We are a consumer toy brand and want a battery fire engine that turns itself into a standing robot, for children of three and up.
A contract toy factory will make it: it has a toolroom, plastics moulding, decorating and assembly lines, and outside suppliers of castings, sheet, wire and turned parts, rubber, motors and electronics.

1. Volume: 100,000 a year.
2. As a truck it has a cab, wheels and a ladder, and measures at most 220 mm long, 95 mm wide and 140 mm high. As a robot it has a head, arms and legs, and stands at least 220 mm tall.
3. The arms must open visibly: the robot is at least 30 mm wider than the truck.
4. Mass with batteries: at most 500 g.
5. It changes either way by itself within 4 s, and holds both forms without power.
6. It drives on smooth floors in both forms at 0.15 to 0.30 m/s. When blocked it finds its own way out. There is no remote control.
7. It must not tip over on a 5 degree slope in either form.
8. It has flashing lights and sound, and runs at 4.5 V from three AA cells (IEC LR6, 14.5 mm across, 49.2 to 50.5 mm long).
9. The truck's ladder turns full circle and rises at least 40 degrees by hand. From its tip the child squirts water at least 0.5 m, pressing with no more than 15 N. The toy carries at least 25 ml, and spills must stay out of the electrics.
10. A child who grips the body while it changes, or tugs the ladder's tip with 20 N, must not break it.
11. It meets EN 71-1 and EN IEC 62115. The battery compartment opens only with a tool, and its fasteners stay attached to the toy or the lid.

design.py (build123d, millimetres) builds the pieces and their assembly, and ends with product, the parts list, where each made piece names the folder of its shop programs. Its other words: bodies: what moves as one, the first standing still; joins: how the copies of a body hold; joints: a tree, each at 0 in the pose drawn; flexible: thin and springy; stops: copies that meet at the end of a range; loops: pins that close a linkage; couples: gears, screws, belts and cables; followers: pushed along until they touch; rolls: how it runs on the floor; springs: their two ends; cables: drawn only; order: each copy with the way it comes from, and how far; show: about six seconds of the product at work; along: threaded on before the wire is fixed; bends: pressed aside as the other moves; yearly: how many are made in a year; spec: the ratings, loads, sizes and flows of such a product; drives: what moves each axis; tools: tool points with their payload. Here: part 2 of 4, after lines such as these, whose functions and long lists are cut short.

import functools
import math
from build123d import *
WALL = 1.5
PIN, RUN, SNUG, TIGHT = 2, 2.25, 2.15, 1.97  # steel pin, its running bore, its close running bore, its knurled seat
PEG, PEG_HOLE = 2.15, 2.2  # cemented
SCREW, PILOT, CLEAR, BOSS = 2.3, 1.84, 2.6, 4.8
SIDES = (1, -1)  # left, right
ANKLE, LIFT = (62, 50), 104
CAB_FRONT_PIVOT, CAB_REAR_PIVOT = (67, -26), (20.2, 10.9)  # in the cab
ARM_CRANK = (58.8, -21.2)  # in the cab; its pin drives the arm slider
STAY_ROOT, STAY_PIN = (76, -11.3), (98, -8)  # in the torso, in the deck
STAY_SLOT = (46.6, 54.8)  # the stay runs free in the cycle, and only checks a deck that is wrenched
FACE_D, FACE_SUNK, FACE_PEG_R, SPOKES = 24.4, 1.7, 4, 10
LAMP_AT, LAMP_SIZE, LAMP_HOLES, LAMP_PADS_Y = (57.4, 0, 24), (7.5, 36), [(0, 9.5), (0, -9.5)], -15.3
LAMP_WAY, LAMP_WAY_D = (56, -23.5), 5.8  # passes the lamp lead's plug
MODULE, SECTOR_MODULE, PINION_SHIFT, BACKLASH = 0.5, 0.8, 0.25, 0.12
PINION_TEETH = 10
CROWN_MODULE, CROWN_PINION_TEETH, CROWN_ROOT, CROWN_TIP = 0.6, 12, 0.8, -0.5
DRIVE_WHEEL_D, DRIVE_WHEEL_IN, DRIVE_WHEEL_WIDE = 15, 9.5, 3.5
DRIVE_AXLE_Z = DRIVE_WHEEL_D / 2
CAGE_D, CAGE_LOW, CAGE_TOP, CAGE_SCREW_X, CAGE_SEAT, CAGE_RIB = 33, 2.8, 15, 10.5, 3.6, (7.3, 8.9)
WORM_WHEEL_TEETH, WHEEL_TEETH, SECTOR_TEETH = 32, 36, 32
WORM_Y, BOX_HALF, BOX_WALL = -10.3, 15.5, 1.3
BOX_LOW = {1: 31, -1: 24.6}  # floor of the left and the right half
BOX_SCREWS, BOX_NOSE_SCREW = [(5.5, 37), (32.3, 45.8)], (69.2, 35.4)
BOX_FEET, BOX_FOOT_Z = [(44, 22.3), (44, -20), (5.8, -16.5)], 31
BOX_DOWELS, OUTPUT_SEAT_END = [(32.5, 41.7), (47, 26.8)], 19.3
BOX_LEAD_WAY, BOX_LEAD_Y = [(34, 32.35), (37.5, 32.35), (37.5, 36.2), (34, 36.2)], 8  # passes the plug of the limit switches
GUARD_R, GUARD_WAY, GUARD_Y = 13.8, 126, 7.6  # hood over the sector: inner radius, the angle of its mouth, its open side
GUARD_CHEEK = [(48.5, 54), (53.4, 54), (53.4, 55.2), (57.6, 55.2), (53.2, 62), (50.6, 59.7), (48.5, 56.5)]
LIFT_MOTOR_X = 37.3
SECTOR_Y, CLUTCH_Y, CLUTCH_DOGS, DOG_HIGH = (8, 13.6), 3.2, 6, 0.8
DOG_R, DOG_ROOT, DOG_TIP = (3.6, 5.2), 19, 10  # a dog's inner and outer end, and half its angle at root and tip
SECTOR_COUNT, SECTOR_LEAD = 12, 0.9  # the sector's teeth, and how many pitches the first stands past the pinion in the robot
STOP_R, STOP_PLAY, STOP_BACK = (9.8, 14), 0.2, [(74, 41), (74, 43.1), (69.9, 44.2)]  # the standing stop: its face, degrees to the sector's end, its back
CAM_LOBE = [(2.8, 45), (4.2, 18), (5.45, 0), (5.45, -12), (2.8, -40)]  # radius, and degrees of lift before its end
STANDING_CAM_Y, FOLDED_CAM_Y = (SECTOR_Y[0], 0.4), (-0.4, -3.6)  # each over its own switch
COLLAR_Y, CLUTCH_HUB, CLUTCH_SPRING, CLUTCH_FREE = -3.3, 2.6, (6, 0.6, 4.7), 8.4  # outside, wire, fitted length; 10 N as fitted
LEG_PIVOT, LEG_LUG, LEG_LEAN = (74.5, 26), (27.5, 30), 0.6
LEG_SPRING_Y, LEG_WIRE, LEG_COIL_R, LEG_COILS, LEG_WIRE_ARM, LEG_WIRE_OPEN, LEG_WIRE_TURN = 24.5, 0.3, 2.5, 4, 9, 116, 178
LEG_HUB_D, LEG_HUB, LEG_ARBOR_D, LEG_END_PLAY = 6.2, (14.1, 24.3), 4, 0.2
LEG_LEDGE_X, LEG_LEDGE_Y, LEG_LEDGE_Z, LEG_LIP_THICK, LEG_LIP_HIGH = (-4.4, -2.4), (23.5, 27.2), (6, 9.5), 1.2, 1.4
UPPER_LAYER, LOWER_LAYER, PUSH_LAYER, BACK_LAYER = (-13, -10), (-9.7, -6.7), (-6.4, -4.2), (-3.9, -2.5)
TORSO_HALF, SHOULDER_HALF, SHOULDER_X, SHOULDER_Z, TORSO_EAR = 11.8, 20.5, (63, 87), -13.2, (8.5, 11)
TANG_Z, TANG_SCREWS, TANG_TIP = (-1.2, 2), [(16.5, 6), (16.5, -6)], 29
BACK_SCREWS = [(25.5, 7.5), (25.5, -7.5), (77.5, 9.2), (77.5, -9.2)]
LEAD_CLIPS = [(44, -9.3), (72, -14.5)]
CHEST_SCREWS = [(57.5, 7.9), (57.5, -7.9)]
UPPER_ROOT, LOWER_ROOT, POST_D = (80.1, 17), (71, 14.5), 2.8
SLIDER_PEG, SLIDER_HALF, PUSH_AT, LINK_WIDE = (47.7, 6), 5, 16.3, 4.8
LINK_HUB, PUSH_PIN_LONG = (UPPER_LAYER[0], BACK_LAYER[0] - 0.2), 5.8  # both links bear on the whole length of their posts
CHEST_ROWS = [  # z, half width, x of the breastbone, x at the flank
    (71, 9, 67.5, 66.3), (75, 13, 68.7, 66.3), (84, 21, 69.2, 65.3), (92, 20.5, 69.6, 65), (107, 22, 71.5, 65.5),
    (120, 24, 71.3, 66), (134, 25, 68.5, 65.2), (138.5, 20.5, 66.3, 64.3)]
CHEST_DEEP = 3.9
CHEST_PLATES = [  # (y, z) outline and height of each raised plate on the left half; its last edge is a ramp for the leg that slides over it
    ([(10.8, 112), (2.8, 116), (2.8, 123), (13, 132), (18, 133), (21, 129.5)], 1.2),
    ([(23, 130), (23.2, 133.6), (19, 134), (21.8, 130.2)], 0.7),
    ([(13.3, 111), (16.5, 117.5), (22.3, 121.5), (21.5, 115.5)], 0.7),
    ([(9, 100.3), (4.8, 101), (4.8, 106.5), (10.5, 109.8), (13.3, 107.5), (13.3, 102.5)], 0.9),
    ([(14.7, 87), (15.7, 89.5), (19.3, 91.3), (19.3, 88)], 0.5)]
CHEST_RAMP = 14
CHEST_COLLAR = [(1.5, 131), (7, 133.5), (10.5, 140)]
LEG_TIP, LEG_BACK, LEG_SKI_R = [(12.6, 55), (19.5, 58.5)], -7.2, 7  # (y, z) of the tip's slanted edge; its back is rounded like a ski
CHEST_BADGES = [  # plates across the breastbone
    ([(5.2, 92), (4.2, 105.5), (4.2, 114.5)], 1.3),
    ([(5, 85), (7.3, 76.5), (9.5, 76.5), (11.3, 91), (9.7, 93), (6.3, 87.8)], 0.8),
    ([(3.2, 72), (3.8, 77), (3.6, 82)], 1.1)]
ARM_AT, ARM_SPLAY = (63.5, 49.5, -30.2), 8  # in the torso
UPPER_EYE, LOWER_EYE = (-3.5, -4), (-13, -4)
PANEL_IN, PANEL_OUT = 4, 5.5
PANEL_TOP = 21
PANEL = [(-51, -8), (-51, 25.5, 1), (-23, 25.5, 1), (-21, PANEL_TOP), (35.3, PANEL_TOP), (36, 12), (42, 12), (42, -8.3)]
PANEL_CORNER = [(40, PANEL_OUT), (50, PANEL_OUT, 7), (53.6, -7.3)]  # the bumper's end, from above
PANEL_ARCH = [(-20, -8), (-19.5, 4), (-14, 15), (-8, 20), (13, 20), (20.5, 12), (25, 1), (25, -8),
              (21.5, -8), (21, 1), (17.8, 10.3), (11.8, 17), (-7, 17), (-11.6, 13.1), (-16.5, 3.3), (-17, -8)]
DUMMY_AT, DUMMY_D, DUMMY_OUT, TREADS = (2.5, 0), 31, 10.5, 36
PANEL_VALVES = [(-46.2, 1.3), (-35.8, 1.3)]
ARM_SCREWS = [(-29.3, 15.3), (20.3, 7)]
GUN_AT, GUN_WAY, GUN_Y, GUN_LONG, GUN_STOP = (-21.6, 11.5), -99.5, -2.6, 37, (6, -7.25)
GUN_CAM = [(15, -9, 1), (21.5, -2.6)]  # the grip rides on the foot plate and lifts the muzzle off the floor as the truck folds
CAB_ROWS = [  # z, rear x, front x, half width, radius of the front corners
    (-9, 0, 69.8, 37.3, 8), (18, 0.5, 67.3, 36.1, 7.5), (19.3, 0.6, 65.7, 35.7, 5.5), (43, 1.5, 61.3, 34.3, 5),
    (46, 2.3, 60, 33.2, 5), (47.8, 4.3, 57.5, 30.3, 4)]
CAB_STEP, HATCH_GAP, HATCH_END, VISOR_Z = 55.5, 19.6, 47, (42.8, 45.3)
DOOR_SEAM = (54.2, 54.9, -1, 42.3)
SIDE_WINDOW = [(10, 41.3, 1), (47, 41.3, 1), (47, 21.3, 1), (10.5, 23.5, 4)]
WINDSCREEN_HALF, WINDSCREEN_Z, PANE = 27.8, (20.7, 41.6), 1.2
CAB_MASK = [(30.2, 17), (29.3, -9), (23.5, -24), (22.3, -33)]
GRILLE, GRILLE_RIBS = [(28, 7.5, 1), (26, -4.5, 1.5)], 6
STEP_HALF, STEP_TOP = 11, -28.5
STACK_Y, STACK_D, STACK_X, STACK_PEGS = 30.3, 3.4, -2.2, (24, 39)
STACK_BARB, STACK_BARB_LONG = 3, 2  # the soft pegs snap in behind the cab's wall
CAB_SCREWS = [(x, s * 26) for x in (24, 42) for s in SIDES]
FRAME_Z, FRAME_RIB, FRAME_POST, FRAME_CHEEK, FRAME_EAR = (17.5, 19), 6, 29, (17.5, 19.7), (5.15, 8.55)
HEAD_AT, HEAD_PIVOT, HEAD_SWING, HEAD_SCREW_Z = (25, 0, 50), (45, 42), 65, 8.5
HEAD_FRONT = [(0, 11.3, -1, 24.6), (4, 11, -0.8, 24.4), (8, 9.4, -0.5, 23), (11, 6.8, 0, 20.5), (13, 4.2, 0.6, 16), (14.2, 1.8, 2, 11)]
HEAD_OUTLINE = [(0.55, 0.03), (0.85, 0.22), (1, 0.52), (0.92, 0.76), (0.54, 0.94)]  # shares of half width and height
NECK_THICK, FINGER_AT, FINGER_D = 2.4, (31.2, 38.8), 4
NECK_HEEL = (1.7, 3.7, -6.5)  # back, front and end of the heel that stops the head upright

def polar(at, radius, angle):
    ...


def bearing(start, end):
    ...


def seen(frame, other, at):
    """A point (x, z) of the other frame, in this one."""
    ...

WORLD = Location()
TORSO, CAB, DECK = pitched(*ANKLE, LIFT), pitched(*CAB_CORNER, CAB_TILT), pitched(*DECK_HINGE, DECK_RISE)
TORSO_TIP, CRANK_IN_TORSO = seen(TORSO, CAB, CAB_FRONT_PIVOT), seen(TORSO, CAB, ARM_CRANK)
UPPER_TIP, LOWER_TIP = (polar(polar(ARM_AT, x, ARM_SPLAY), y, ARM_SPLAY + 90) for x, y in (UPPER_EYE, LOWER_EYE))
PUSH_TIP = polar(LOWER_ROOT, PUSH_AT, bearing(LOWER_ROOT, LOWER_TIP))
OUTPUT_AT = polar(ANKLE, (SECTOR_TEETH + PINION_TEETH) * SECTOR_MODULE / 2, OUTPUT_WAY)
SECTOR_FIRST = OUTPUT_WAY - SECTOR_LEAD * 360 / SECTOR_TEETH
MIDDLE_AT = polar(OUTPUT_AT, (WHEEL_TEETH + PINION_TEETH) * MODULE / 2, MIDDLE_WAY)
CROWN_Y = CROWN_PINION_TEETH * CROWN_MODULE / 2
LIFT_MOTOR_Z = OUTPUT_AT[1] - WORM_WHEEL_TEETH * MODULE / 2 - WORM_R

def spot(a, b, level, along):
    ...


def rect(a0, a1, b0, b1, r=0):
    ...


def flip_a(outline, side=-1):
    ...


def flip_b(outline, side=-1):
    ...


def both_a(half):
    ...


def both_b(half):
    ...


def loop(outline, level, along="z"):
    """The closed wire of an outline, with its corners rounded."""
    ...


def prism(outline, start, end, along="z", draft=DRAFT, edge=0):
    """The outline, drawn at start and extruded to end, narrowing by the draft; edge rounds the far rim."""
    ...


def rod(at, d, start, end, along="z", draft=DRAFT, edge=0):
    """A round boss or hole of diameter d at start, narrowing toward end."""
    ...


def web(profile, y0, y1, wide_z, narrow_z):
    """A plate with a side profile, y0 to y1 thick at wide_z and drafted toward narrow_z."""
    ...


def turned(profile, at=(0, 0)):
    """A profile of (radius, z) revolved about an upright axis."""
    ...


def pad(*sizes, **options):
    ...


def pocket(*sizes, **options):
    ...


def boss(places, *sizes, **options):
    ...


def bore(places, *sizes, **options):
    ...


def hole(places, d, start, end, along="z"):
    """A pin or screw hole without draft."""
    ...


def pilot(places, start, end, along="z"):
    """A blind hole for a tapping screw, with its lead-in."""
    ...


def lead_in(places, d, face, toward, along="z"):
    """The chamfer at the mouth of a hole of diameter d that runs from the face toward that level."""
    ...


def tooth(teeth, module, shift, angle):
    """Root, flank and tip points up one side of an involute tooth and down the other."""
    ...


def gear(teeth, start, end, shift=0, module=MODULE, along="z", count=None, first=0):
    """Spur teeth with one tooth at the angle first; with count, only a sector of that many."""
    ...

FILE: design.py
def make_cage_cover():
    screws = [(s * CAGE_SCREW_X, 0) for s in SIDES]
    with BuildPart() as part:
        boss([(0, 0)], CAGE_D, CAGE_LOW, CAGE_LOW - 1.2, draft=0)
        boss(screws, 7.2, CAGE_LOW, CAGE_SEAT + 1.2, draft=0)
        hole(screws, 4.9, 0, CAGE_SEAT)
        for s in SIDES:
            pocket(rect(-7.3, 7.3, s * (DRIVE_WHEEL_IN - 0.4), s * (DRIVE_WHEEL_IN + DRIVE_WHEEL_WIDE + 0.4), 1), CAGE_LOW, CAGE_LOW - 1.2, draft=0)
            pad(rect(-1.05, 1.05, s * 7.4, s * 8.8), CAGE_LOW, DRIVE_AXLE_Z - 1.15)
        pocket(rect(-3.8, 3.8, CROWN_Y + CROWN_TIP - 0.4, CROWN_Y + 2.5), CAGE_LOW, CAGE_LOW - 1.2, draft=0)
        hole(screws, CLEAR, CAGE_SEAT, CAGE_SEAT + 1.2)
    return part.part


def tyre_seat(stretch):
    """The crowned rim that keeps a tyre on its hub."""
    return [(5.5 - stretch, 0), (5.8 - stretch, DRIVE_WHEEL_WIDE / 2), (5.5 - stretch, DRIVE_WHEEL_WIDE)]


def make_drive_hub():
    with BuildPart() as part:
        add(turned([(TIGHT / 2, -0.4), (2.2, -0.4), (2.2, 1.2), (4.3, 1.2), (4.4, 0), *tyre_seat(0), (4.4, DRIVE_WHEEL_WIDE),
                    (4.3, 2.4), (2.2, 2.4), (2.2, DRIVE_WHEEL_WIDE), (TIGHT / 2, DRIVE_WHEEL_WIDE)]))
    return part.part


def make_drive_tyre():
    with BuildPart() as part:
        add(turned([*tyre_seat(0.2)[::-1], (DRIVE_WHEEL_D / 2, 0, 0.8), (DRIVE_WHEEL_D / 2, DRIVE_WHEEL_WIDE, 0.8)]))
    return part.part


def box_side(low, inset=0):
    """Outline of a gearbox half whose floor lies at z = low."""
    i = inset
    step = [(61.5 - i * 0.5, low + i), (65.5 - i * 0.5, BOX_LOW[1] + i)] if low < BOX_LOW[1] else []
    return [(35 + i, low + i, 2 - i), *step, (73.4 - i, BOX_LOW[1] + i), (73.4 - i, 44.9 - i), (64, 44.9 - i), (58 - i, 54.9 - i, 5 - i), (35 + i, 54.9 - i, 11.4 - i)]


def motor_pod(inset=0):
    half = 7.75 + BOX_WALL - inset
    return rect(8.4 + inset, LIFT_MOTOR_X + 1.8 - inset, LIFT_MOTOR_Z - half, LIFT_MOTOR_Z + half, 2 - inset)


def box_foot(at, root):
    (x, y), tip = at, at[1] + math.copysign(3, at[1])
    grow = abs(y - root) * math.tan(math.radians(0.6))
    add(prism(rect(x - 3.2, x + 3.2, BOX_FOOT_Z - grow, BOX_FOOT_Z + 2 + grow), root, tip, "y", 0.6)
        & prism([(x - 3.5, root), (x + 3.5, root), (x + 3.5, tip, 3.4), (x - 3.5, tip, 3.4)], BOX_FOOT_Z - 1, BOX_FOOT_Z + 3, draft=0))
    hole([at], CLEAR, BOX_FOOT_Z - 1, BOX_FOOT_Z + 3)


def box_opening(side):
    """Where the ankle, and on the left its sector, leave the gearbox."""
    back = 48.3 if side > 0 else 53.5
    return [(back, 60), (back, 47), (60, 43), (70, 41.8), (75, 41.8), (75, 60)]


def box_cup(s):
    """What the halves share: the cup, the opening at the ankle, the ankle lug and the shaft seats."""
    inner = s * (BOX_HALF - BOX_WALL)
    pocket(box_side(BOX_LOW[s], BOX_WALL), 0, inner, "y", 0.6)
    pocket(box_opening(s), 0, inner, "y", 0.6)
    pad([(56, 44), (66.5, 44), (ANKLE[0] + 4, ANKLE[1] + 4, 3.9), (56, ANKLE[1] + 4)], inner, s * BOX_HALF, "y", 0)
    boss([OUTPUT_AT, MIDDLE_AT, ANKLE], 5, inner, s * (BOX_HALF + 1), "y", 0)
    hole([ANKLE], TIGHT if s > 0 else PIN + 0.1, inner, s * (BOX_HALF + 1), "y")
    lead_in([ANKLE], TIGHT if s > 0 else PIN + 0.1, BOX_HALF + 1 if s > 0 else inner, -20, "y")


def guard_plan(mouth):
    """The part of the sector's path that lies above the gearbox, from behind up to that angle."""
    return [(44, 53.6), (ANKLE[0] - 3.6, 53.6), polar(ANKLE, 6, mouth), polar(ANKLE, 20, mouth), (44, 70)]


def standing_stop():
    """Outline of the block on which the sector's end face lands when the robot stands."""
    last = tooth(SECTOR_TEETH, SECTOR_MODULE, -PINION_SHIFT, SECTOR_FIRST + (SECTOR_COUNT - 1) * 360 / SECTOR_TEETH)
    return [polar(ANKLE, r, bearing((0, 0), last[-1]) + STOP_PLAY) for r in STOP_R] + STOP_BACK


def make_right_gearbox():
    z, pod_y = LIFT_MOTOR_Z, WORM_Y - 10.1
    with BuildPart() as part:
        pad(box_side(BOX_LOW[-1]), 0, -BOX_HALF, "y", 0.6)
        pad(motor_pod(), 0, pod_y - BOX_WALL, "y", 0.6)
        pad(rect(2.8, 9.5, BOX_SCREWS[0][1] - 2.7, BOX_SCREWS[0][1] + 2.7, 1), 0, -2.5, "y", 0)
        pad(rect(29.6, 37, 40.5, 48.5, 1), 0, -2.5, "y", 0)
        box_cup(-1)
        pocket(motor_pod(BOX_WALL), 0, pod_y, "y", 0.6)
        # bulkheads that take the motor's two bosses
        for x0, x1, seat in ((LIFT_MOTOR_X + 0.1, LIFT_MOTOR_X + 1.5, 6.1), (9.2, LIFT_MOTOR_X - 25.1, 10.1)):
            pad(rect(x0, x1, z - 8.2, z + (5.5 if seat < 7 else 8.2)), pod_y, -1, "y", 0.55)
            cradle = [(0, z - seat / 2 - 0.2), (WORM_Y - seat / 2, z - seat / 2, seat / 2 - 0.1), (WORM_Y - seat / 2, z + seat / 2, seat / 2 - 0.1), (0, z + seat / 2 + 0.2)]
            add(prism(cradle, x0, x1, "x", 0) & prism(rect(8.4 + BOX_WALL, 50, 0, 60), 0, pod_y, "y", 0.6), mode=Mode.SUBTRACT)
        boss([OUTPUT_AT], 4.6, -BOX_HALF + 1, WORM_Y - 1.9, "y", 0)
        boss([MIDDLE_AT], 4.6, -BOX_HALF + 1, -6.7, "y")
        bore([MIDDLE_AT], RUN, -6.7, -BOX_HALF - 0.1, "y", 0.55)
        bore([OUTPUT_AT], RUN - 0.07, WORM_Y - 1.9, -BOX_HALF - 0.1, "y", 0.55)
        lead_in([MIDDLE_AT], RUN, -6.7, -20, "y")
        lead_in([OUTPUT_AT], SNUG, WORM_Y - 1.9, -20, "y")
        boss(BOX_DOWELS[1:], 3.1, -BOX_HALF + 1, 0, "y", 0.6)
        boss(BOX_DOWELS, PIN, 0, 2.6, "y", 0, 0.6)
        boss([BOX_NOSE_SCREW], 7.4, -BOX_HALF + 1, -4.2, "y")
        bore([BOX_NOSE_SCREW], 5, -BOX_HALF, -5.7, "y")
        hole(BOX_SCREWS + [BOX_NOSE_SCREW], CLEAR, 0, -6, "y")
        # guards that keep fingers out of the gears, before and behind the ankle
        pad(rect(63.4, 72.6, 40.4, 41.7), -BOX_HALF + 1, -4.4, "y", 0.6)
        pad([(0, 53.5), (GUARD_Y - 0.1, 53.6), (GUARD_Y - 0.1, 55), (0, 54.9)], 48.5, 53.4, "x", 0)
        pad(GUARD_CHEEK, GUARD_Y - 0.1 - BOX_WALL, GUARD_Y - 0.1, "y", 0)
        box_foot(BOX_FEET[1], -BOX_HALF + 0.5)
        box_foot(BOX_FEET[2], 0)
        pocket(rect(8, 12.5, z - 7.5, z - 4), 0, -4.5, "y")  # way for the motor's leads
    return part.part


def make_left_gearbox():
    z, inner = LIFT_MOTOR_Z, BOX_HALF - BOX_WALL
    with BuildPart() as part:
        pad(box_side(BOX_LOW[1]), 0, BOX_HALF, "y", 0.6)
        pad([(2.8, z + 1.5, 1), (8.4, z + 1.5), (8.4, z - 9, 2), (37, z - 9), (37, BOX_LOW[-1]), (61.5, BOX_LOW[-1]), (65.5, BOX_LOW[1]), (65.5, 32), (36, 32), (36, 48.5),
             (29.6, 48.5, 1), (29.6, z + 9), (8.4, z + 9), (2.8, z + 7.3, 1)], 0, BOX_WALL, "y", 0)
        box_cup(1)
        boss([MIDDLE_AT], 4.4, BOX_HALF - 1, 6.3, "y")
        bore([MIDDLE_AT], RUN, 6.3, BOX_HALF + 0.1, "y", 0.55)
        boss([OUTPUT_AT], 4.8, BOX_HALF, OUTPUT_SEAT_END, "y")
        bore([OUTPUT_AT], RUN - 0.05, inner, OUTPUT_SEAT_END - 0.7, "y", 0.55)
        lead_in([MIDDLE_AT], RUN, 6.3, 20, "y")
        lead_in([OUTPUT_AT], SNUG, inner, 20, "y")
        hole(BOX_DOWELS, PIN + 0.08, 0, BOX_WALL, "y")
        # hood and side wall that keep fingers off the sector
        add((rod(ANKLE, 2 * (GUARD_R + BOX_WALL), GUARD_Y, BOX_HALF, "y", 0.6) - rod(ANKLE, 2 * GUARD_R + 0.14, GUARD_Y, inner, "y", 0.6))
            & prism(guard_plan(GUARD_WAY), GUARD_Y, BOX_HALF, "y", 0.6))
        add(rod(ANKLE, 2 * GUARD_R + 1, inner, BOX_HALF, "y", 0) & prism(guard_plan(80), inner, BOX_HALF, "y", 0))
        add(prism(standing_stop(), inner + 0.5, GUARD_Y, "y", 0.6) & prism(box_side(BOX_LOW[1]), 0, BOX_HALF, "y", 0.6))
        pad([(67, 32), (72.6, 32), (72.6, 37.7), (67, 37.7, 2.2)], BOX_HALF - 1, 4.2, "y", 0.6)
        pilot([BOX_NOSE_SCREW], 4.2, 12, "y")
        boss(BOX_SCREWS, BOSS, 0, 6.5, "y")
        pilot(BOX_SCREWS, 0, 6.5, "y")
        pad(rect(15, 34, z - 0.6, z + 0.6), 0, WORM_Y + 10.05, "y", 0)  # bears on the motor
        box_foot(BOX_FEET[0], BOX_HALF - 0.5)
        pocket(BOX_LEAD_WAY, BOX_HALF, BOX_LEAD_Y, "y")
    return part.part


def make_worm_wheel():
    with BuildPart() as part:
        add(gear(WORM_WHEEL_TEETH, -1.6, 1.6))
        add(gear(PINION_TEETH, 1.6, 6.7, PINION_SHIFT))
        hole([(0, 0)], SNUG, -1.6, 6.7)
    return part.part


def make_middle_gear():
    with BuildPart() as part:
        add(gear(WHEEL_TEETH, 0, 2.5, -PINION_SHIFT))
        boss([(0, 0)], 6.4, 2.5, 7, draft=0.6)
        add(gear(PINION_TEETH, 7, 12.6, PINION_SHIFT))
        hole([(0, 0)], TIGHT, 0, 8)
        bore([(0, 0)], RUN, 12.6, 8)
    return part.part


def dogs(base, way, first):
    """A ring of teeth of the slip clutch; their flanks are radial, so that they bear along their length."""
    root, tip = (math.tan(math.radians(angle)) for angle in (DOG_ROOT, DOG_TIP))
    ridge = Solid.make_loft([loop(both_a([(r * root, base), (r * tip, base + way * DOG_HIGH)]), r, "x") for r in DOG_R], ruled=True)
    return [ridge.rotate(Axis.Z, first + k * 360 / CLUTCH_DOGS) for k in range(CLUTCH_DOGS)]


def make_clutch_gear():
    with BuildPart() as part:
        add(gear(WHEEL_TEETH, 0, 2.5, -PINION_SHIFT))
        add(dogs(2.5, 1, 0))
        boss([(0, 0)], 4.4, 0, -CLUTCH_HUB)
        hole([(0, 0)], SNUG, -CLUTCH_HUB, 2.5)
    return part.part


def make_output_pinion():
    with BuildPart() as part:
        boss([(0, 0)], 11.4, 2.5 + DOG_HIGH, 4.5, draft=0)
        add(dogs(2.5 + DOG_HIGH, -1, 180 / CLUTCH_DOGS))
        add(gear(PINION_TEETH, 4.5, 10.8, PINION_SHIFT, SECTOR_MODULE))
        hole([(0, 0)], TIGHT, 2.5, 10.8)
    return part.part


def make_collar():
    with BuildPart() as part:
        add(turned([(TIGHT / 2, 0), (3.4, 0), (3.4, 1.8), (2.25, 1.8), (2.2, 2.9), (TIGHT / 2, 2.9)]))
    return part.part


def make_ankle():
    """Hub, toothed sector, the two cams of the limit switches and the tang that carries the torso."""
    half = BOX_HALF - BOX_WALL - 0.3
    with BuildPart() as part:
        boss([(0, 0)], 7, SECTOR_Y[0], -half, "y", 0.6)
        boss([(0, 0)], 7, SECTOR_Y[0], half, "y", 0.6)
        add(gear(SECTOR_TEETH, *SECTOR_Y, -PINION_SHIFT, SECTOR_MODULE, "y", SECTOR_COUNT, SECTOR_FIRST - LIFT))
        recess = prism([(-0.9, 14), (-14, 14), (-14, -6.4), (-0.9, 0.9)], SECTOR_Y[1], SECTOR_Y[0] + 2, "y")
        add((recess & rod((0, 0), 20, SECTOR_Y[1], SECTOR_Y[0], "y")) - rod((0, 0), 7.1, SECTOR_Y[0], half, "y", 0.6), mode=Mode.SUBTRACT)
        pad(rect(0, 20.5, -9.5, 9.5, 1), *TANG_Z, draft=0)
        for s in SIDES:  # prongs that bear on the torso's back; the stay folds between them
            pad(rect(20, TANG_TIP, s * 1.9, s * 4.8), TANG_Z[0], TANG_Z[1] - 1.2, draft=0)
        for way, turn, span in ((-90 - LIFT, 1, STANDING_CAM_Y), (-90, -1, FOLDED_CAM_Y)):
            pad([polar((0, 0), r, way + turn * angle) for r, angle in CAM_LOBE], *span, "y", 0.6)
        for s in SIDES:
            bore([(0, 0)], RUN + 0.17, s * half, 0, "y", 0.55)
        hole(TANG_SCREWS, CLEAR, -3, 4)
    return part.part


# ---- Torso, chest and legs
def torso_belly(inset=0):
    """Side profile of the torso's front skin."""
    return [(x + inset * 0.3, z + inset) for x, z in ((4.5, -4.2), (29, -11.3), (SHOULDER_X[0] - 2, -11.3), (SHOULDER_X[0], -14.6), (SHOULDER_X[1], -14.6))]


def make_torso_front():
    top, (tip_x, tip_z) = BACK_LAYER[0], TORSO_TIP
    with BuildPart() as part:
        add(prism(torso_belly() + [(SHOULDER_X[1] + 0.2, LOWER_LAYER[1]), (30, LOWER_LAYER[1]), (29, top), (22, top), (21.5, TANG_Z[0] - 0.2), (4.3, TANG_Z[0] - 0.2)], -20, 20, "y", 0)
            & prism(rect(0, 100, -TORSO_HALF - 0.15, TORSO_HALF + 0.15), 0, -20, draft=0.6))
        add(prism([(5.9, -3.2)] + torso_belly(1.4)[1:-1] + [(95, SHOULDER_Z), (95, 5), (5.7, 5)], -20, 20, "y", 0)
            & prism(rect(0, 100, -TORSO_HALF + 1.3, TORSO_HALF - 1.3), 0, -20, draft=0.6), mode=Mode.SUBTRACT)
        pocket(rect(SHOULDER_X[0] + 1, 90, -15, 15), SHOULDER_Z, 0, draft=0)
        pad(both_b([(SHOULDER_X[0] + 1, 11), (67, 17.5), (77, SHOULDER_HALF), (SHOULDER_X[1], SHOULDER_HALF, 3)]), -14.6, SHOULDER_Z, draft=0)
        pad(rect(4.6, 7, -9, 9), -3.9, TANG_Z[0])  # the root of the ankle's tang bears here
        # raised frame between the legs
        for outline in (rect(8.4, 9.6, -6.5, 6.5), rect(8.4, 16.5, 5.3, 6.5), rect(8.4, 16.5, -6.5, -5.3)):
            add(prism(outline, -4, -9, draft=0) & prism([(8, -4.7), (8, -7.2), (17, -8.3), (17, -7.3)], -9, 9, "y", 0))
        for s in SIDES:
            # neck ear for the cab's pivot, guide rib of the slider, posts of the arm links
            add(web([(84, SHOULDER_Z), (84.2, -14.6), (SHOULDER_X[1] + 0.5, -14.6), (tip_x - 4.6, tip_z - 2.6, 2.6), (tip_x + 3.2, tip_z - 2.6, 2.6), (tip_x - 1, SHOULDER_Z)],
                    s * TORSO_EAR[0], s * (TORSO_EAR[1] + 0.3), SHOULDER_Z, -40))
            add(web([(84, SHOULDER_Z), (tip_x - 1, SHOULDER_Z), (tip_x - 4, -7.5, 2), (84.2, -7.5)], s * TORSO_EAR[0], s * (TORSO_EAR[1] + 0.3), SHOULDER_Z, 0))
            add(web([(60.5, -10.2), (60.6, LOWER_LAYER[1]), (SHOULDER_X[1] - 0.1, LOWER_LAYER[1]), (SHOULDER_X[1], -13.5), (SHOULDER_X[0], -13.5), (SHOULDER_X[0] - 2, -10.2)],
                    s * (SLIDER_HALF + 0.1), s * (SLIDER_HALF + 1.3), -13.5, 0))
            pad(rect(84, SHOULDER_X[1], s * 2.2, s * 5.4), -13.3, LOWER_LAYER[0] - 0.2)
            boss(flip_b([LOWER_ROOT, UPPER_ROOT], s), POST_D + 0.1, -13.3, BACK_LAYER[1], draft=0.55)
            pad(rect(STAY_ROOT[0] - 2.7, STAY_ROOT[0] + 2.7, s * 2.1, s * 5.4), -13.3, LOWER_LAYER[0] - 0.2)
        pocket([(STAY_ROOT[0] - 1.4, -9), (STAY_ROOT[0] - 1.35, STAY_ROOT[1] - 1.3, 1.3), (STAY_ROOT[0] + 1.35, STAY_ROOT[1] - 1.3, 1.3), (STAY_ROOT[0] + 1.4, -9)], -4.9, 4.9, "y", 0)
        pocket(rect(59, STAY_ROOT[0] + 3, -2, 2), -9, -15, draft=0)
        hole([TORSO_TIP], TIGHT, -15, 15, "y")
        lead_in([TORSO_TIP], TIGHT, -TORSO_EAR[1] - 0.1, 0, "y")
        for places, low, high in ((TANG_SCREWS, -6.9, TANG_Z[0]), (BACK_SCREWS[:2], -9.7, top), (BACK_SCREWS[2:], -13.4, top)):
            boss(places, BOSS, low, high)
            pilot(places, high, max(low + 0.3, high - 7))
        hole(CHEST_SCREWS, CLEAR, -12, -9)
    return part.part


def make_torso_back():
    low, high = BACK_LAYER
    with BuildPart() as part:
        pad(both_b([(22.3, TORSO_HALF, 2), (58, TORSO_HALF), (67, 17.5), (77, SHOULDER_HALF), (SHOULDER_X[1], SHOULDER_HALF, 3)]), low, high, draft=0)
        pocket([(35, -2.1, 2), (90, -2.1), (90, 2.1), (35, 2.1, 2)], low, high, draft=0)
        for s in SIDES:
            pad(rect(52, 72, s * 3, s * 4.4), low, LOWER_LAYER[1] + 0.2, draft=0)
            pad(rect(81, SHOULDER_X[1], s * 3, s * 4.4), low, LOWER_LAYER[1] + 0.2, draft=0)
            hole(flip_b([LOWER_ROOT, UPPER_ROOT], s), POST_D, low, high)
            lead_in(flip_b([LOWER_ROOT, UPPER_ROOT], s), POST_D, low, high)
        pad(rect(TANG_TIP - 2.5, TANG_TIP - 0.5, -4.6, 4.6), high, TANG_Z[0], draft=0)
        hole(BACK_SCREWS, CLEAR, low, high)
        for x, y in LEAD_CLIPS:  # the lamp leads are pressed between these lugs
            for s in SIDES:
                pad(rect(x - 1.5, x + 1.5, y + s * 0.8, y + s * 2), high, high + 1.8, draft=0)
    return part.part


def make_slider():
    (low, high), (peg_x, peg_y), (crank_x, crank_z) = LOWER_LAYER, SLIDER_PEG, CRANK_IN_TORSO
    with BuildPart() as part:
        pad(both_b([(peg_x - 3, 9.2, 1), (peg_x + 3, 9.2, 1), (peg_x + 4.5, SLIDER_HALF - 0.1), (crank_x + 3.4, SLIDER_HALF - 0.1)]), high, low, draft=0)
        pocket(rect(peg_x + 4, crank_x - 5, -2, 2), high, low, draft=0)
        boss([(peg_x, s * peg_y) for s in SIDES], POST_D, high, PUSH_LAYER[1] + 0.1, draft=0)
        # fork that rides on the cab's crank pin
        for s in SIDES:
            pad(rect(crank_x + s * 1, crank_x + s * 3.4, -4, 4), low, -30.5, draft=0.5)
        pad(rect(crank_x - 1.5, crank_x + 1.5, -1, 1), low, -21.5, draft=0.5)
    return part.part


def link_bar(long, layer):
    """An arm link that swings in that layer, with the hub on its post and the eye for its pin."""
    half, thick, (low, high) = LINK_WIDE / 2, layer[1] - layer[0], (z - layer[0] for z in LINK_HUB)
    pad(rect(0, long, -half + 0.2, half - 0.2), 0, thick, draft=0)
    boss([(0, 0), (PUSH_AT, 0)], LINK_WIDE + 0.8, 0, thick, draft=0)
    boss([(long, 0)], LINK_WIDE, 0, thick, draft=0)
    for start, end in ((thick, high), (0, low)):
        if end:
            boss([(0, 0)], LINK_WIDE + 0.6, start, end)
    bore([(0, 0)], POST_D + 0.3, low, high, draft=0.55)
    lead_in([(0, 0)], POST_D + 0.3, low, high)


def make_upper_link():
    long, thick = math.dist(UPPER_ROOT, UPPER_TIP), UPPER_LAYER[1] - UPPER_LAYER[0]
    with BuildPart() as part:
        link_bar(long, UPPER_LAYER)
        hole([(long, 0)], SNUG, 0, thick)
    return part.part


def make_lower_link():
    long, thick = math.dist(LOWER_ROOT, LOWER_TIP), LOWER_LAYER[1] - LOWER_LAYER[0]
    floor = PUSH_LAYER[1] + 0.2 - PUSH_PIN_LONG - LOWER_LAYER[0]
    with BuildPart() as part:
        link_bar(long, LOWER_LAYER)
        boss([(PUSH_AT, 0)], 3.1, 0, floor - 0.8)
        hole([(PUSH_AT, 0)], TIGHT, floor, thick)  # the push link's headed pin is pressed to the floor
        lead_in([(PUSH_AT, 0)], TIGHT, thick, 0)
        boss([(long, 0)], LINK_WIDE - 0.4, 0, UPPER_LAYER[0] - LOWER_LAYER[0])
        hole([(long, 0)], SNUG, -4, thick)
    return part.part


def make_push_link():
    with BuildPart() as part:
        long, thick = math.dist(SLIDER_PEG, PUSH_TIP), PUSH_LAYER[1] - PUSH_LAYER[0]
        pad(rect(0, long, -1.8, 1.8), 0, thick, draft=0)
        boss([(0, 0), (long, 0)], LINK_WIDE + 0.6, 0, thick, draft=0)
        hole([(0, 0)], POST_D + 0.2, 0, thick)
        hole([(long, 0)], SNUG, 0, thick)
    return part.part


def make_stay():
    near, far = STAY_SLOT
    with BuildPart() as part:
        pad(rect(-2.3, far + 2.3, -2.3, 2.3, 2.2), -1.5, 1.5, "y", 0)
        pocket(rect(near - RUN / 2, far + RUN / 2, -RUN / 2, RUN / 2, 1.1), -1.5, 1.5, "y", 0)
        for s in SIDES:
            boss([(0, 0)], 2.45, s * 1.5, s * 4.4, "y", 0)
    return part.part

def chest_sections():
    """The chest's rows in the torso's frame: x, half width, z of the breastbone, z of the flank."""
    rows = [(half, seen(TORSO, WORLD, (middle, z)), seen(TORSO, WORLD, (flank, z))) for z, half, middle, flank in CHEST_ROWS]
    return [((u0 + u1) / 2, half, w0, w1) for half, (u0, w0), (u1, w1) in rows]


def chest_body(lift=0, inset=0, deep=CHEST_DEEP):
    """The chest in the torso's frame: lifted along its pull, narrowed by inset, and reaching deep behind its flanks."""
    wires = []
    for u, half, w0, w1 in chest_sections():
        half -= inset
        side = [(half + deep * 0.04, w1 + deep), (half, w1 - lift), (half * 0.55, w0 + (w1 - w0) * 0.33 - lift)]
        wires.append(loop(side + [(0, w0 - lift)] + flip_a(side)[::-1], u, "x"))
    return Solid.make_loft(wires, ruled=True)


def on_chest(outline):
    """An outline (y, z) of the standing chest, seen along the chest's pull."""
    return [(seen(TORSO, WORLD, (69.5 - abs(y) * 0.15, z))[0], y) for y, z in outline]


def chest_point(x, y):
    """The point of the chest's skin at (x, y) in the torso's frame."""
    rows = chest_sections()
    a, b = next(((a, b) for a, b in zip(rows, rows[1:]) if x <= b[0]), rows[-2:])
    _, half, w0, w1 = (p + (q - p) * (x - a[0]) / (b[0] - a[0]) for p, q in zip(a, b))
    out = abs(y) / half
    return Vector(x, y, w0 + (w1 - w0) * (out * 0.6 if out < 0.55 else 0.33 + (out - 0.55) * 0.67 / 0.45))


def chest_ramp(outline):
    """What is cut from a plate so that it rises gently from its last edge."""
    a, b = (chest_point(*at) + Vector(0, 0, 0.1) for at in on_chest([outline[0], outline[-1]]))
    middle, inward = (a + b) / 2, (b - a).cross(Vector(0, 0, 1)).normalized()
    inward *= math.copysign(3, inward.X)
    crest = chest_point((middle + inward).X, (middle + inward).Y) - Vector(0, 0, 3 * math.tan(math.radians(CHEST_RAMP)))
    out = (b - a).cross(crest - a).normalized()
    return Solid.make_cylinder(30, 10, Plane(middle, z_dir=out * -math.copysign(1, out.Z)))


def torso_room():
    """What the chest leaves free for the torso behind it."""
    return prism(torso_belly(-0.2)[:3] + [(60, 5), (4, 5)], -TORSO_HALF - 0.3, TORSO_HALF + 0.3, "y", 0)


def make_chest():
    raised = lambda outline, high: prism(on_chest(outline), 0, -40, draft=0) & (chest_body(high, -0.3) - chest_body(-0.7, -0.6, 9))
    with BuildPart() as part:
        add(chest_body())
        for outline, high in CHEST_PLATES:
            for s in SIDES:
                add(raised(flip_a(outline, s), high) - chest_ramp(flip_a(outline, s)))
        for half, high in CHEST_BADGES:
            add(raised(both_a(half), high))
        add(prism(on_chest(both_a(CHEST_COLLAR)), 0, -40, draft=0) - chest_body(-0.4, -0.3, 40), mode=Mode.SUBTRACT)
        add(chest_body(-1.55, WALL, 9), mode=Mode.SUBTRACT)
        add(torso_room(), mode=Mode.SUBTRACT)
        add([rod(at, 5, -24, -11.3, draft=0.8) & chest_body(-0.8, 0.7, 20) for at in CHEST_SCREWS])
        pilot(CHEST_SCREWS, -11.3, -20)
    return part.part


def leg_ski():
    """What is cut from the back of the left leg's tip, so that it slides over the chest's plates."""
    (y, z), x = LEG_TIP[0], LEG_BACK
    ski = prism([(x - 3, -6), (x, -6), (x, -2.4, LEG_SKI_R), (x + 3, 0.6), (x + 3, 4), (x - 3, 4)], -8, 16, "y", 0)
    return ski.rotate(Axis.X, bearing(*LEG_TIP)).moved(Pos(0, y, z))


def make_leg(side):
    """Origin on the pivot; a channel that is open at the back."""
    outline = [(15.9, 2), (24.3, 2), (24.5, 19), (23.3, 21), (24, 24), (23, 44), (21.8, 54), *LEG_TIP[::-1], (11.9, 50), (12.6, 44), (14.6, 26), (15.9, 22)]
    room = [(17.3, 4.5), (22.9, 4.5), (23, 18.5), (21.8, 21), (22.5, 24), (21.6, 44), (20.4, 53.4), (18.9, 56.4), (13.9, 54), (13.4, 50), (14, 44), (16, 26.3), (17.3, 22.3)]
    profile = [(-4.4, 0), (1.5, 0), (1.2, 6), (-0.5, 18), (-2, 21), (-1, 24), (-0.8, 36), (-1.4, 39), (-2.2, 50), (-4, 59), (LEG_BACK, 59), (LEG_BACK, 26), (-4.4, 21)]
    hollow = [(x - 1.4, z) for x, z in profile[1:10]] + [(-9, 59), (-9, 0)]
    seat, edge = LEG_LEDGE_X[1], LEG_LEDGE_Y[1]
    with BuildPart() as part:
        add(prism(outline, -7.5, 3, "x") & prism(profile, 5, 30, "y", 0))
        for plate, high in (([(19.8, 4.5), (21.2, 4.5), (21.6, 17.5), (18.8, 17.5)], 0.5), ([(18.2, 23.5), (20.3, 23.5), (19.3, 36), (17, 36)], 0.5),
                            ([(15, 37), (21.2, 37.5), (20.2, 51.5), (18.3, 51.5), (18.3, 48.5), (13.4, 45.5)], 0.7)):
            add(prism(plate, -6, 4, "x", 0) & prism([(x + high, z) for x, z in profile[1:10]] + [(x - 0.5, z) for x, z in profile[9:0:-1]], 5, 30, "y", 0))
        add(prism(room, -7.5, 3, "x") & prism(hollow, 5, 30, "y", 0), mode=Mode.SUBTRACT)
        add(leg_ski(), mode=Mode.SUBTRACT)
        boss([(0, 0)], LEG_HUB_D, *LEG_HUB, "y", 0)
        boss([(0, 0)], LEG_ARBOR_D, LEG_HUB[1], LEG_LUG[0] - LEG_END_PLAY, "y", 0)  # arbor that carries the coil and bears on the lug
        pad(rect(*LEG_LEDGE_Y, *LEG_LEDGE_Z), *LEG_LEDGE_X, "x", 0)  # ledge for the spring
        pad(rect(edge - LEG_LIP_THICK, edge, *LEG_LEDGE_Z), seat, seat + LEG_LIP_HIGH, "x")  # lip that keeps the spring's arm on it
        hole([(0, 0)], SNUG, 10, 30, "y")
        if side < 0:
            mirror(about=Plane.XZ, mode=Mode.REPLACE)
    return part.part


def make_left_leg():
    return make_leg(1)


def make_right_leg():
    return make_leg(-1)


def make_leg_spring():
    """Torsion spring about z."""
    r, long = LEG_WIRE / 2, LEG_COILS * (LEG_WIRE + 0.01)
    with BuildPart() as part:
        add(turned(rect(LEG_COIL_R - r, LEG_COIL_R + r, -r, long + r)))
        add(Solid.make_cylinder(r * 0.98, LEG_WIRE_ARM, Plane((LEG_COIL_R, 0, 0), z_dir=(0, -1, 0))))
        add(Solid.make_cylinder(r * 0.98, LEG_WIRE_ARM, Plane((LEG_COIL_R, 0, long), z_dir=(0, 1, 0))).rotate(Axis.Z, 180 - LEG_WIRE_OPEN))
    return part.part


# ---- Arms
def make_arm_panel(side):
    corner = PANEL_CORNER + [(52.05, PANEL_CORNER[-1][1]), (48.85, PANEL_IN, 5.5), (40, PANEL_IN)]
    with BuildPart() as part:
        pad(PANEL, PANEL_IN, PANEL_OUT, "y", 0)
        add(prism(corner, -10, 13, draft=0) & prism([(6, -8.3), (6, 12), (0, 11.8), (-6.2, -2), (-7.4, -8)], 39, 56, "x", 0))
        # dummy tyre, its arch, the sill, the ribbed tank and the pump gear
        boss([DUMMY_AT], DUMMY_D, PANEL_IN, DUMMY_OUT, "y", edge=1.2)
        pad(PANEL_ARCH, PANEL_OUT - 0.5, 8.5, "y", 4)
        pad(rect(-51, -19, -8, -3.8), PANEL_OUT - 0.5, 8.2, "y", 5)
        for x0, x1 in ((-46, -12), (17, 42)):
            pad(rect(x0, x1, -8, -6.8), PANEL_IN, WALL, "y", 0)
        for x in (-13.5, 18.5):
            pad(rect(x - 0.6, x + 0.6, -7, PANEL_TOP), PANEL_IN, WALL, "y", 0)  # the plate bears on these ribs
        pad(rect(-33.3, -21.3, -2.5, 18.3, 1.5), PANEL_OUT - 0.5, 9, "y", 6, edge=0.8)
        for k in range(5):
            pad(rect(-32 + k * 2.05, -30.8 + k * 2.05, -1, 16.8), 8.9, 9.4, "y", 15)
        pad(rect(-48, -33, 5.5, 16), PANEL_OUT - 0.5, 7.4, "y", 8)
        pad(rect(-44, -38, -1.5, 5), PANEL_OUT - 0.5, 7.9, "y", 8)
        pocket(rect(-46.5, -34.5, 7, 14.5), PANEL_IN, 5.9, "y", 8)
        boss(PANEL_VALVES, 4.4, PANEL_OUT - 0.5, 8.3, "y", 3, edge=0.9)
        bore(PANEL_VALVES, 2, PANEL_IN, 6.9, "y", 3)
        pad([(45.5, PANEL_OUT - 0.8), (45.5, PANEL_OUT + 0.3, 0), (50.3, PANEL_OUT - 0.9, 3), (52.8, -2.4), (51.6, -2.4), (49, 3)], -7, -3.5, draft=0)  # corner lamp
        for outline in (rect(26.5, 36.5, -6.3, 0.5, 0.6), [(26.5, 3), (36.5, 3), (36.5, 11), (24.5, 11)], rect(37.5, 44, -7, -3.5, 0.5)):
            pad(outline, PANEL_OUT - 0.5, 6.1, "y", 10)
        add([prism(rect(DUMMY_D / 2 - 0.55, DUMMY_D / 2 + 1, -0.4, 0.4), DUMMY_OUT, PANEL_OUT + 0.2, "y", 1.2).rotate(Axis.Y, 15 + k * 150 / (TREADS - 1))
             .moved(Pos(DUMMY_AT[0], 0, DUMMY_AT[1])) for k in range(TREADS)], mode=Mode.SUBTRACT)
        hole([DUMMY_AT], FACE_D + 0.3, DUMMY_OUT, DUMMY_OUT - FACE_SUNK, "y")
        bore([DUMMY_AT], DUMMY_D - 3.6, PANEL_IN, DUMMY_OUT - FACE_SUNK - WALL, "y")
        pocket([(-31.6, -0.8, 0.5), (-23, -0.8, 0.5), (-23, 16.6, 0.5), (-26.9, 16.6, 0.5), (-26.9, 12.9, 2), (-31.6, 12.9, 0.5)], PANEL_IN, 7.5, "y", 4)
        hole([(DUMMY_AT[0] + s * FACE_PEG_R, DUMMY_AT[1]) for s in SIDES], PEG_HOLE, PANEL_IN, DUMMY_OUT, "y")
        boss(ARM_SCREWS, 4.6, 7.6, WALL, "y")
        pilot(ARM_SCREWS, WALL, 6.9, "y")
        if side < 0:
            mirror(about=Plane.XZ, mode=Mode.REPLACE)
    return part.part


def make_left_arm_panel():
    return make_arm_panel(1)


def make_right_arm_panel():
    return make_arm_panel(-1)


def gun_stop():
    return polar(polar(GUN_AT, GUN_STOP[0], GUN_WAY), GUN_STOP[1], GUN_WAY + 90)


def make_arm_plate(side):
    low, high = UPPER_LAYER[0] - ARM_AT[2] - 0.2, LOWER_LAYER[1] - ARM_AT[2] + 0.2
    lug = [(LOWER_EYE[0] - 2.9, 0.5), (LOWER_EYE[0] - 2.5, -6.4, 2.3), (UPPER_EYE[0] + 2.5, -6.4, 2.3), (UPPER_EYE[0] + 6, 0.5)]
    with BuildPart() as part:
        pad([(-34, 0, 1.5), (26, 0, 1.5), (26, PANEL_TOP, 1.5), (3, high + 1.8), (-34, high + 1.8, 1.5)], 0, WALL, "y", 0)  # its back edge falls away under the cab
        for z0, z1 in ((low - 1.8, low), (high, high + 1.8)):
            add(prism(lug, z0 - 1, z1 + 1, draft=0) & prism(rect(-30, 20, z0, z1), 0.5, -8, "y", 0.6))
        hole([UPPER_EYE, LOWER_EYE], TIGHT, low - 2, high + 2)
        lead_in([UPPER_EYE, LOWER_EYE], TIGHT, high + 1.7, low)
        boss([GUN_AT], 4.7, 0, 2 * GUN_Y + 0.2, "y", 0.6)
        pilot([GUN_AT], 2 * GUN_Y + 0.2, WALL, "y")
        boss([gun_stop()], 4.5, 0, -3, "y", 0)
        bore([gun_stop()], 2, WALL, -1.7, "y")
        hole(ARM_SCREWS, CLEAR, 0, WALL, "y")
        if side < 0:
            mirror(about=Plane.XZ, mode=Mode.REPLACE)
    return part.part


def make_left_arm_plate():
    return make_arm_plate(1)


def make_right_arm_plate():
    return make_arm_plate(-1)


def make_gun():
    receiver = [(-5, -5, 4.8), (9, -5), *GUN_CAM, (26, -2.6), (26, 2.6), (25, 4.4), (17, 4.9), (15.5, 3.2), (9, 3.4), (6, 5), (-5, 5, 4.8)]
    with BuildPart() as part:
        pad(receiver, -1.5, 1.5, "y", 0)
        add(turned([(0, 9), (2.3, 9), (2.3, 26.5), (1.9, 27), (1.9, GUN_LONG - 4), (2.25, GUN_LONG - 3.7), (2.25, GUN_LONG, 0.6), (0, GUN_LONG)]).rotate(Axis.Y, 90))
        pad(rect(25, 32, 1, 3.2), -0.7, 0.7, "y", 0)
        for s in SIDES:
            boss([(0, 0)], 7.6, s * 1.5, s * 2.2, "y", 0)
            for x in (18, 20.5, 23):
                pad(rect(x, x + 1.2, 2.5, 4.2), s * 1.5, s * 1.9, "y", 0)
        hole([(0, 0)], 4.95, -3, 3, "y")
    return part.part


# ---- Cab and head
def cab_skin(inset=0, rows=CAB_ROWS):
    """The cab's outside, or the room that lies inset within it."""
    if inset > 0:
        rows = [(z - inset * drop, *rest) for (z, *rest), drop in zip(rows, (0, 0.5, 0.3, 0.1, 0.7, 1))]
    return Solid.make_loft([loop(both_b([(rear + inset, half - inset, 2 - inset), (front - inset, half - inset, r - inset)]), z)
                            for z, rear, front, half, r in rows], ruled=True)


def mask_face(z):
    """x of the raised panel that carries the grille and runs down into the bumper."""
    return 71.1 - (z + 9) * (0.093 if z > -9 else 0.025)


def on_mask(outline, back, front):
    """The outline (y, z), from back to front of the raised panel's face."""
    zs = (18, -9, -34)
    return prism(outline, 60, 80, "x", 0) & prism([(mask_face(z) + front, z) for z in zs] + [(mask_face(z) + back, z) for z in zs[::-1]], -40, 40, "y", 0)


def make_cab():
    lamp_rows = [(z, 0, front + 0.9, half + 0.9, r) for z, (_, _, front, half, r) in ((-9, CAB_ROWS[0]), (5, (0, 0, 68.5, 36.7, 7.7)))]
    with BuildPart() as part:
        add(cab_skin())
        add(cab_skin(0, lamp_rows) & prism(rect(CAB_STEP, 80, -40, 40), -10, 6, draft=0) - prism(rect(50, 90, -30.6, 30.6), -11, 7, draft=0))
        pad(both_b([(52, 34.5), (64, 35, 3)]), *VISOR_Z, draft=3)
        pad(rect(48.5, 53.5, -17, 17, 1.5), 47.3, 49.4, draft=6, edge=0.8)
        for s in SIDES:
            pad([(48.8, 20), (53.6, 20), (53, 41), (48.8, 41)], s * 33.8, s * 37.3, "y", 10)  # folded mirror
            pad(rect(5.5, 53, s * 33, s * 34.9), VISOR_Z[0], VISOR_Z[0] + 1.3, draft=8)  # gutter
            pocket(rect(CAB_STEP + 1.3, CAB_STEP + 6.5, -7.5, 3.3, 1), s * 39, s * 37.2, "y", 10)  # corner lamp
        add(prism(rect(*DOOR_SEAM), -40, 40, "y", 0) - cab_skin(0.3), mode=Mode.SUBTRACT)
        add(cab_skin(WALL), mode=Mode.SUBTRACT)
        add(on_mask(both_a(CAB_MASK), -WALL, 0))
        for outline in ([(23.2, -13), (22.4, -16.3)], [(21.7, -18.3), (21, -21.5)], [(13, -26), (14.8, -32.8)]):
            add(on_mask(both_a(outline), -0.5, 0.5))
        add([on_mask(both_a(GRILLE), -1.2, 2), on_mask(both_a([(26.5, 16), (23.5, 10.3)]), -0.5, 2)], mode=Mode.SUBTRACT)
        pocket(rect(-STEP_HALF, STEP_HALF, -35, STEP_TOP), 65, 75, "x", 0)
        # the sides stop above the arm panels; the back and roof are open for the deck, its hood and the head
        pocket([(-2, -10), (-2, 0), (CAB_STEP - 0.4, 0), (CAB_STEP, -10)], -40, 40, "y", 0)
        pocket(rect(-2, 5, -34.6, 34.6), -1, 17.5, draft=0.6)
        pocket(rect(-2, HATCH_END + 0.3, -HATCH_GAP - 0.3, HATCH_GAP + 0.3), 16, 52, draft=0.6)
        pocket(rect(-WINDSCREEN_HALF, WINDSCREEN_HALF, *WINDSCREEN_Z, 0.8), 57, 68, "x", 0)
        for s in SIDES:
            pocket(SIDE_WINDOW, s * 31, s * 38, "y", 0)
            hole([(s * STACK_Y, z) for z in STACK_PEGS], PEG_HOLE, -1, 4, "x")
        boss(CAB_SCREWS, 5, 46.6, FRAME_POST, draft=0.6)
        pilot(CAB_SCREWS, FRAME_POST, 45.3)
    return part.part


def make_windscreen():
    """Flat pane; y runs up its slope."""
    with BuildPart() as part:
        pad(rect(-WINDSCREEN_HALF - 0.9, WINDSCREEN_HALF + 0.9, -11.6, 11.6, 1), 0, PANE, draft=0)
        for s in SIDES:  # catches that locate it in its opening
            pad(rect(-4, 4, s * 9, s * 10.3), 0, -0.8, draft=10)
            pad(rect(s * (WINDSCREEN_HALF - 1.5), s * (WINDSCREEN_HALF - 0.2), -4, 4), 0, -0.8, draft=10)
    return part.part


def make_side_window():
    with BuildPart() as part:
        pad(rect(-20, 20, -11.3, 11.3, 1), 0, PANE, draft=0)
        for s in SIDES:  # catches that locate it in its opening
            pad(rect(s * 16.5, s * 17.9, -3.5, 3.5), 0, -0.8, draft=10)
    return part.part


def make_grille():
    """Lies in the raised panel's recess; y runs up it."""
    (top_half, top, _), (low_half, low, _) = GRILLE
    with BuildPart() as part:
        pad(both_a([(top_half - 0.2, top - 0.15, 1), (low_half - 0.2, low + 0.15, 1.5)]), 0, 1.1, draft=0)
        for k in range(GRILLE_RIBS):
            share = (k + 0.5) / GRILLE_RIBS
            half, y = low_half - 1 + (top_half - low_half) * share, low + 0.4 + (top - low - 0.8) * share
            pad(rect(-half, half, y - 0.65, y + 0.65), 1.1, 1.8, draft=20)
    return part.part


def make_bumper_step():
    with BuildPart() as part:
        pad(rect(-STEP_HALF + 0.05, STEP_HALF - 0.05, -33.3, STEP_TOP - 0.05), 70.4, 72.1, "x", 0)
        pad(rect(-STEP_HALF, STEP_HALF, -33.3, STEP_TOP + 1.2, 0.5), 72.1, 73.3, "x", 10)
        pad(rect(-4.5, 4.5, STEP_TOP, STEP_TOP + 2), 72.1, 73, "x", 0)
    return part.part


def cab_back(z):
    """x of the cab's rear wall."""
    (z0, x0, *_), (z1, x1, *_) = CAB_ROWS[2:4]
    return x0 + (x1 - x0) * (z - z0) / (z1 - z0)


def make_stack():
    """Exhaust stack behind the cab, its mouth turned back."""
    path = Wire([Edge.make_line((STACK_X, 0, 12), (STACK_X, 0, 52.5)), Edge.make_tangent_arc((STACK_X, 0, 52.5), (0, 0, 1), (STACK_X - 3, 0, 55.5)),
                 Edge.make_line((STACK_X - 3, 0, 55.5), (STACK_X - 6, 0, 55.5))])
    with BuildPart() as part:
        add(Solid.sweep(Face(Wire.make_circle(STACK_D / 2, Plane((STACK_X, 0, 12)))), path))
        for z in STACK_PEGS:
            boss([(0, z)], 3, STACK_X, cab_back(z) - 0.04, "x", 0)
            inside = cab_back(z) + WALL + 0.1
            boss([(0, z)], PEG, STACK_X, inside, "x", 0)
            boss([(0, z)], STACK_BARB, inside, inside + STACK_BARB_LONG, "x", 18)
    return part.part


def frame_ear():
    """Side profile of the ears that reach down to the torso's pivot."""
    x, z = CAB_FRONT_PIVOT
    return [(55.6, FRAME_Z[0]), (56.2, -24, 2), (x - 1.2, z - 2.6, 1), (x + 2.6, z - 2.6, 2.4), (x + 2.4, -22), (67.6, -9), (63.6, FRAME_Z[0])]


def make_cab_frame():
    (low, high), (rear_x, rear_z), (head_x, head_z) = FRAME_Z, CAB_REAR_PIVOT, HEAD_PIVOT
    lamp_posts = [(LAMP_AT[0] + x, y) for x, y in LAMP_HOLES]
    rest = [polar(polar(HEAD_PIVOT, reach, 180 + HEAD_SWING), NECK_THICK / 2, 270 + HEAD_SWING) for reach in (13, 8)]
    with BuildPart() as part:
        pad(both_b([(52.8, FRAME_CHEEK[0]), (14, FRAME_CHEEK[0]), (14, 23), (19, 30), (60, 30), (63.6, 26)]), low, high, draft=0)
        for s in SIDES:
            y0, y1 = s * FRAME_CHEEK[0], s * FRAME_CHEEK[1]
            add(web([(rear_x - 6, low), (rear_x - 3, rear_z - 3, 2.8), (rear_x + 3, rear_z - 3, 2.8), (rear_x + 8, low)], y0, y1, low, 0))
            add(web([(head_x - 4, high), (head_x - 2.6, head_z + 2.5, 2.3), (head_x + 2.6, head_z + 2.5, 2.3), (head_x + 7, high)], y0, y1, high, 50))
            add(web(frame_ear(), s * FRAME_EAR[0], s * FRAME_EAR[1], low, -30))
            add(web([(rear_x, low), (rear_x, low - FRAME_RIB), (61.5, low - FRAME_RIB), (62, low)], y0, y1, low, 0))
        for x in (53.2, 59.8):  # ribs that carry the ears
            pad(rect(x, x + 1.6, -FRAME_CHEEK[0] - 1, FRAME_CHEEK[0] + 1), low, low - FRAME_RIB + 0.3, draft=0.6)
        # the folded head rests on the back of this rib, and the raised head's heel meets the front of its horn
        stop = head_x + NECK_HEEL[0] - 0.05
        add(web([(rest[0][0] - 0.2, low), rest[0], rest[1], (head_x, head_z - 3.2), (stop - 0.05, head_z - 3.2), (stop, head_z - 8.2), (52, rest[1][1] - 4), (53.4, high),
                 (53.4, low)], -1.2, 1.2, low, 40))
        hole([CAB_REAR_PIVOT, HEAD_PIVOT, ARM_CRANK], TIGHT, -25, 25, "y")
        for at, y in ((CAB_REAR_PIVOT, FRAME_CHEEK[1] - 0.1), (HEAD_PIVOT, FRAME_CHEEK[1] - 0.25), (ARM_CRANK, FRAME_EAR[1] - 0.4)):
            lead_in([at], TIGHT, -y, 0, "y")
        hole([CAB_FRONT_PIVOT], RUN, -25, 25, "y")
        boss(CAB_SCREWS, 7.6, high, FRAME_POST)
        bore(CAB_SCREWS, 5.2, low, FRAME_POST - WALL)
        hole(CAB_SCREWS, CLEAR, low, FRAME_POST)
        boss(lamp_posts, 4.6, high, LAMP_AT[2])
        pilot(lamp_posts, LAMP_AT[2], low + 0.8)
        hole([LAMP_WAY], LAMP_WAY_D, low, high)
    return part.part


def make_neck():
    """Hinged plate under the head; origin on its pivot."""
    half, tang, top = NECK_THICK / 2, HEAD_AT[0] - HEAD_PIVOT[0], HEAD_AT[2] - HEAD_PIVOT[1] + HEAD_SCREW_Z
    with BuildPart() as part:
        pad(both_b([(0, 14.1), (-16, 14.1, 1), (-16, 5), (tang - 1.2, 4.3)]), -half, half, draft=0)
        boss([(0, 0)], 4.8, -FRAME_CHEEK[0] + 0.1, FRAME_CHEEK[0] - 0.1, "y", 0)
        pad(rect(tang - 1.2, tang + 1.2, -4.2, 4.2), half, top + 4, draft=0.6)
        pad(rect(*NECK_HEEL[:2], -3, 3), 0, NECK_HEEL[2], draft=0.6)
        hole([(0, 0)], RUN, -20, 20, "y")
        hole([(0, top)], CLEAR, tang - 2, tang + 2, "x")
    return part.part


def head_body(rows, inset=0):
    """Half of the skull, lofted away from the seam through egg-shaped sections."""
    way, wires = math.copysign(1, rows[-1][0]), []
    for x, half, low, high in rows:
        share = abs(x / rows[-1][0])
        shrink = inset * (1 - 0.55 * share ** 2)
        half, low, high = half - shrink, low + shrink, high - shrink
        side = [(half * a, low + (high - low) * b) for a, b in HEAD_OUTLINE]
        points = [spot(y, z, x - way * inset * share, "x") for y, z in [(0, low)] + side + [(0, high)] + flip_a(side)[::-1]]
        wires.append(Wire([Edge.make_spline(points, periodic=True, parameters=list(range(len(points) + 1)))]))
    return Solid.make_loft(wires)


def make_face():
    cheek = [(12.2, 19), (9.9, 19), (9.3, 15.3), (4, 8.5), (3.2, 1), (6, 1), (9.6, 5.3), (8.2, 7.3), (10.3, 8.8), (12.2, 13.5)]
    with BuildPart() as part:
        add(head_body(HEAD_FRONT))
        proud = head_body(HEAD_FRONT, -0.8)
        for s in SIDES:
            add(prism(flip_a(cheek, s), 0, 16, "x", 0.6) & proud)
            add(prism(flip_a([(12.6, 24.6), (10.2, 24.6), (9, 14), (10.4, 8.5), (13.3, 7.5), (13.4, 13)], s), 0, 8, "x")
                & prism([(0, 6), (2.5, 7), (6.5, 14), (3.8, 18), (1.8, 25), (0, 25)], -15, 15, "y", 0))
            add(prism(flip_a([(3.2, 19.8), (5.4, 20.2), (5.8, 26), (3.4, 27)], s), 0, 16, "x", 0.6) & head_body(HEAD_FRONT, -0.5))  # ribs of the crown
        add(prism(both_a([(1.3, 17.5), (1.7, 27)]), 0, 16, "x", 0.6) & proud)
        add(prism(both_a([(2, 2), (2.5, 7.5), (1.2, 13), (2.4, 15.6), (7.6, 17.9), (6.8, 18.8), (2, 16.9)]), 0, 16, "x", 0.6) & head_body(HEAD_FRONT, -0.5))
        add(head_body(HEAD_FRONT, 1.4), mode=Mode.SUBTRACT)
        for s in SIDES:
            pocket(flip_a([(4.7, 2.6), (5.2, 6.6), (7.9, 5.2), (6, 2.6)], s), 16, 3, "x", 0.6)
            pocket(flip_a([(3.2, 12.6), (3.4, 14.4), (7.2, 16), (7.4, 13.9), (5.6, 12.5)], s), 16, 6, "x", 0.6)
        add(rod((0, HEAD_SCREW_Z), 5, 14, 1.1, "x") & head_body(HEAD_FRONT, 0.7))
        pilot([(0, HEAD_SCREW_Z)], 1.1, 10, "x")
        pocket(rect(-4.2, 4.2, -3, 2), 0, 1.2, "x", 0)
    return part.part
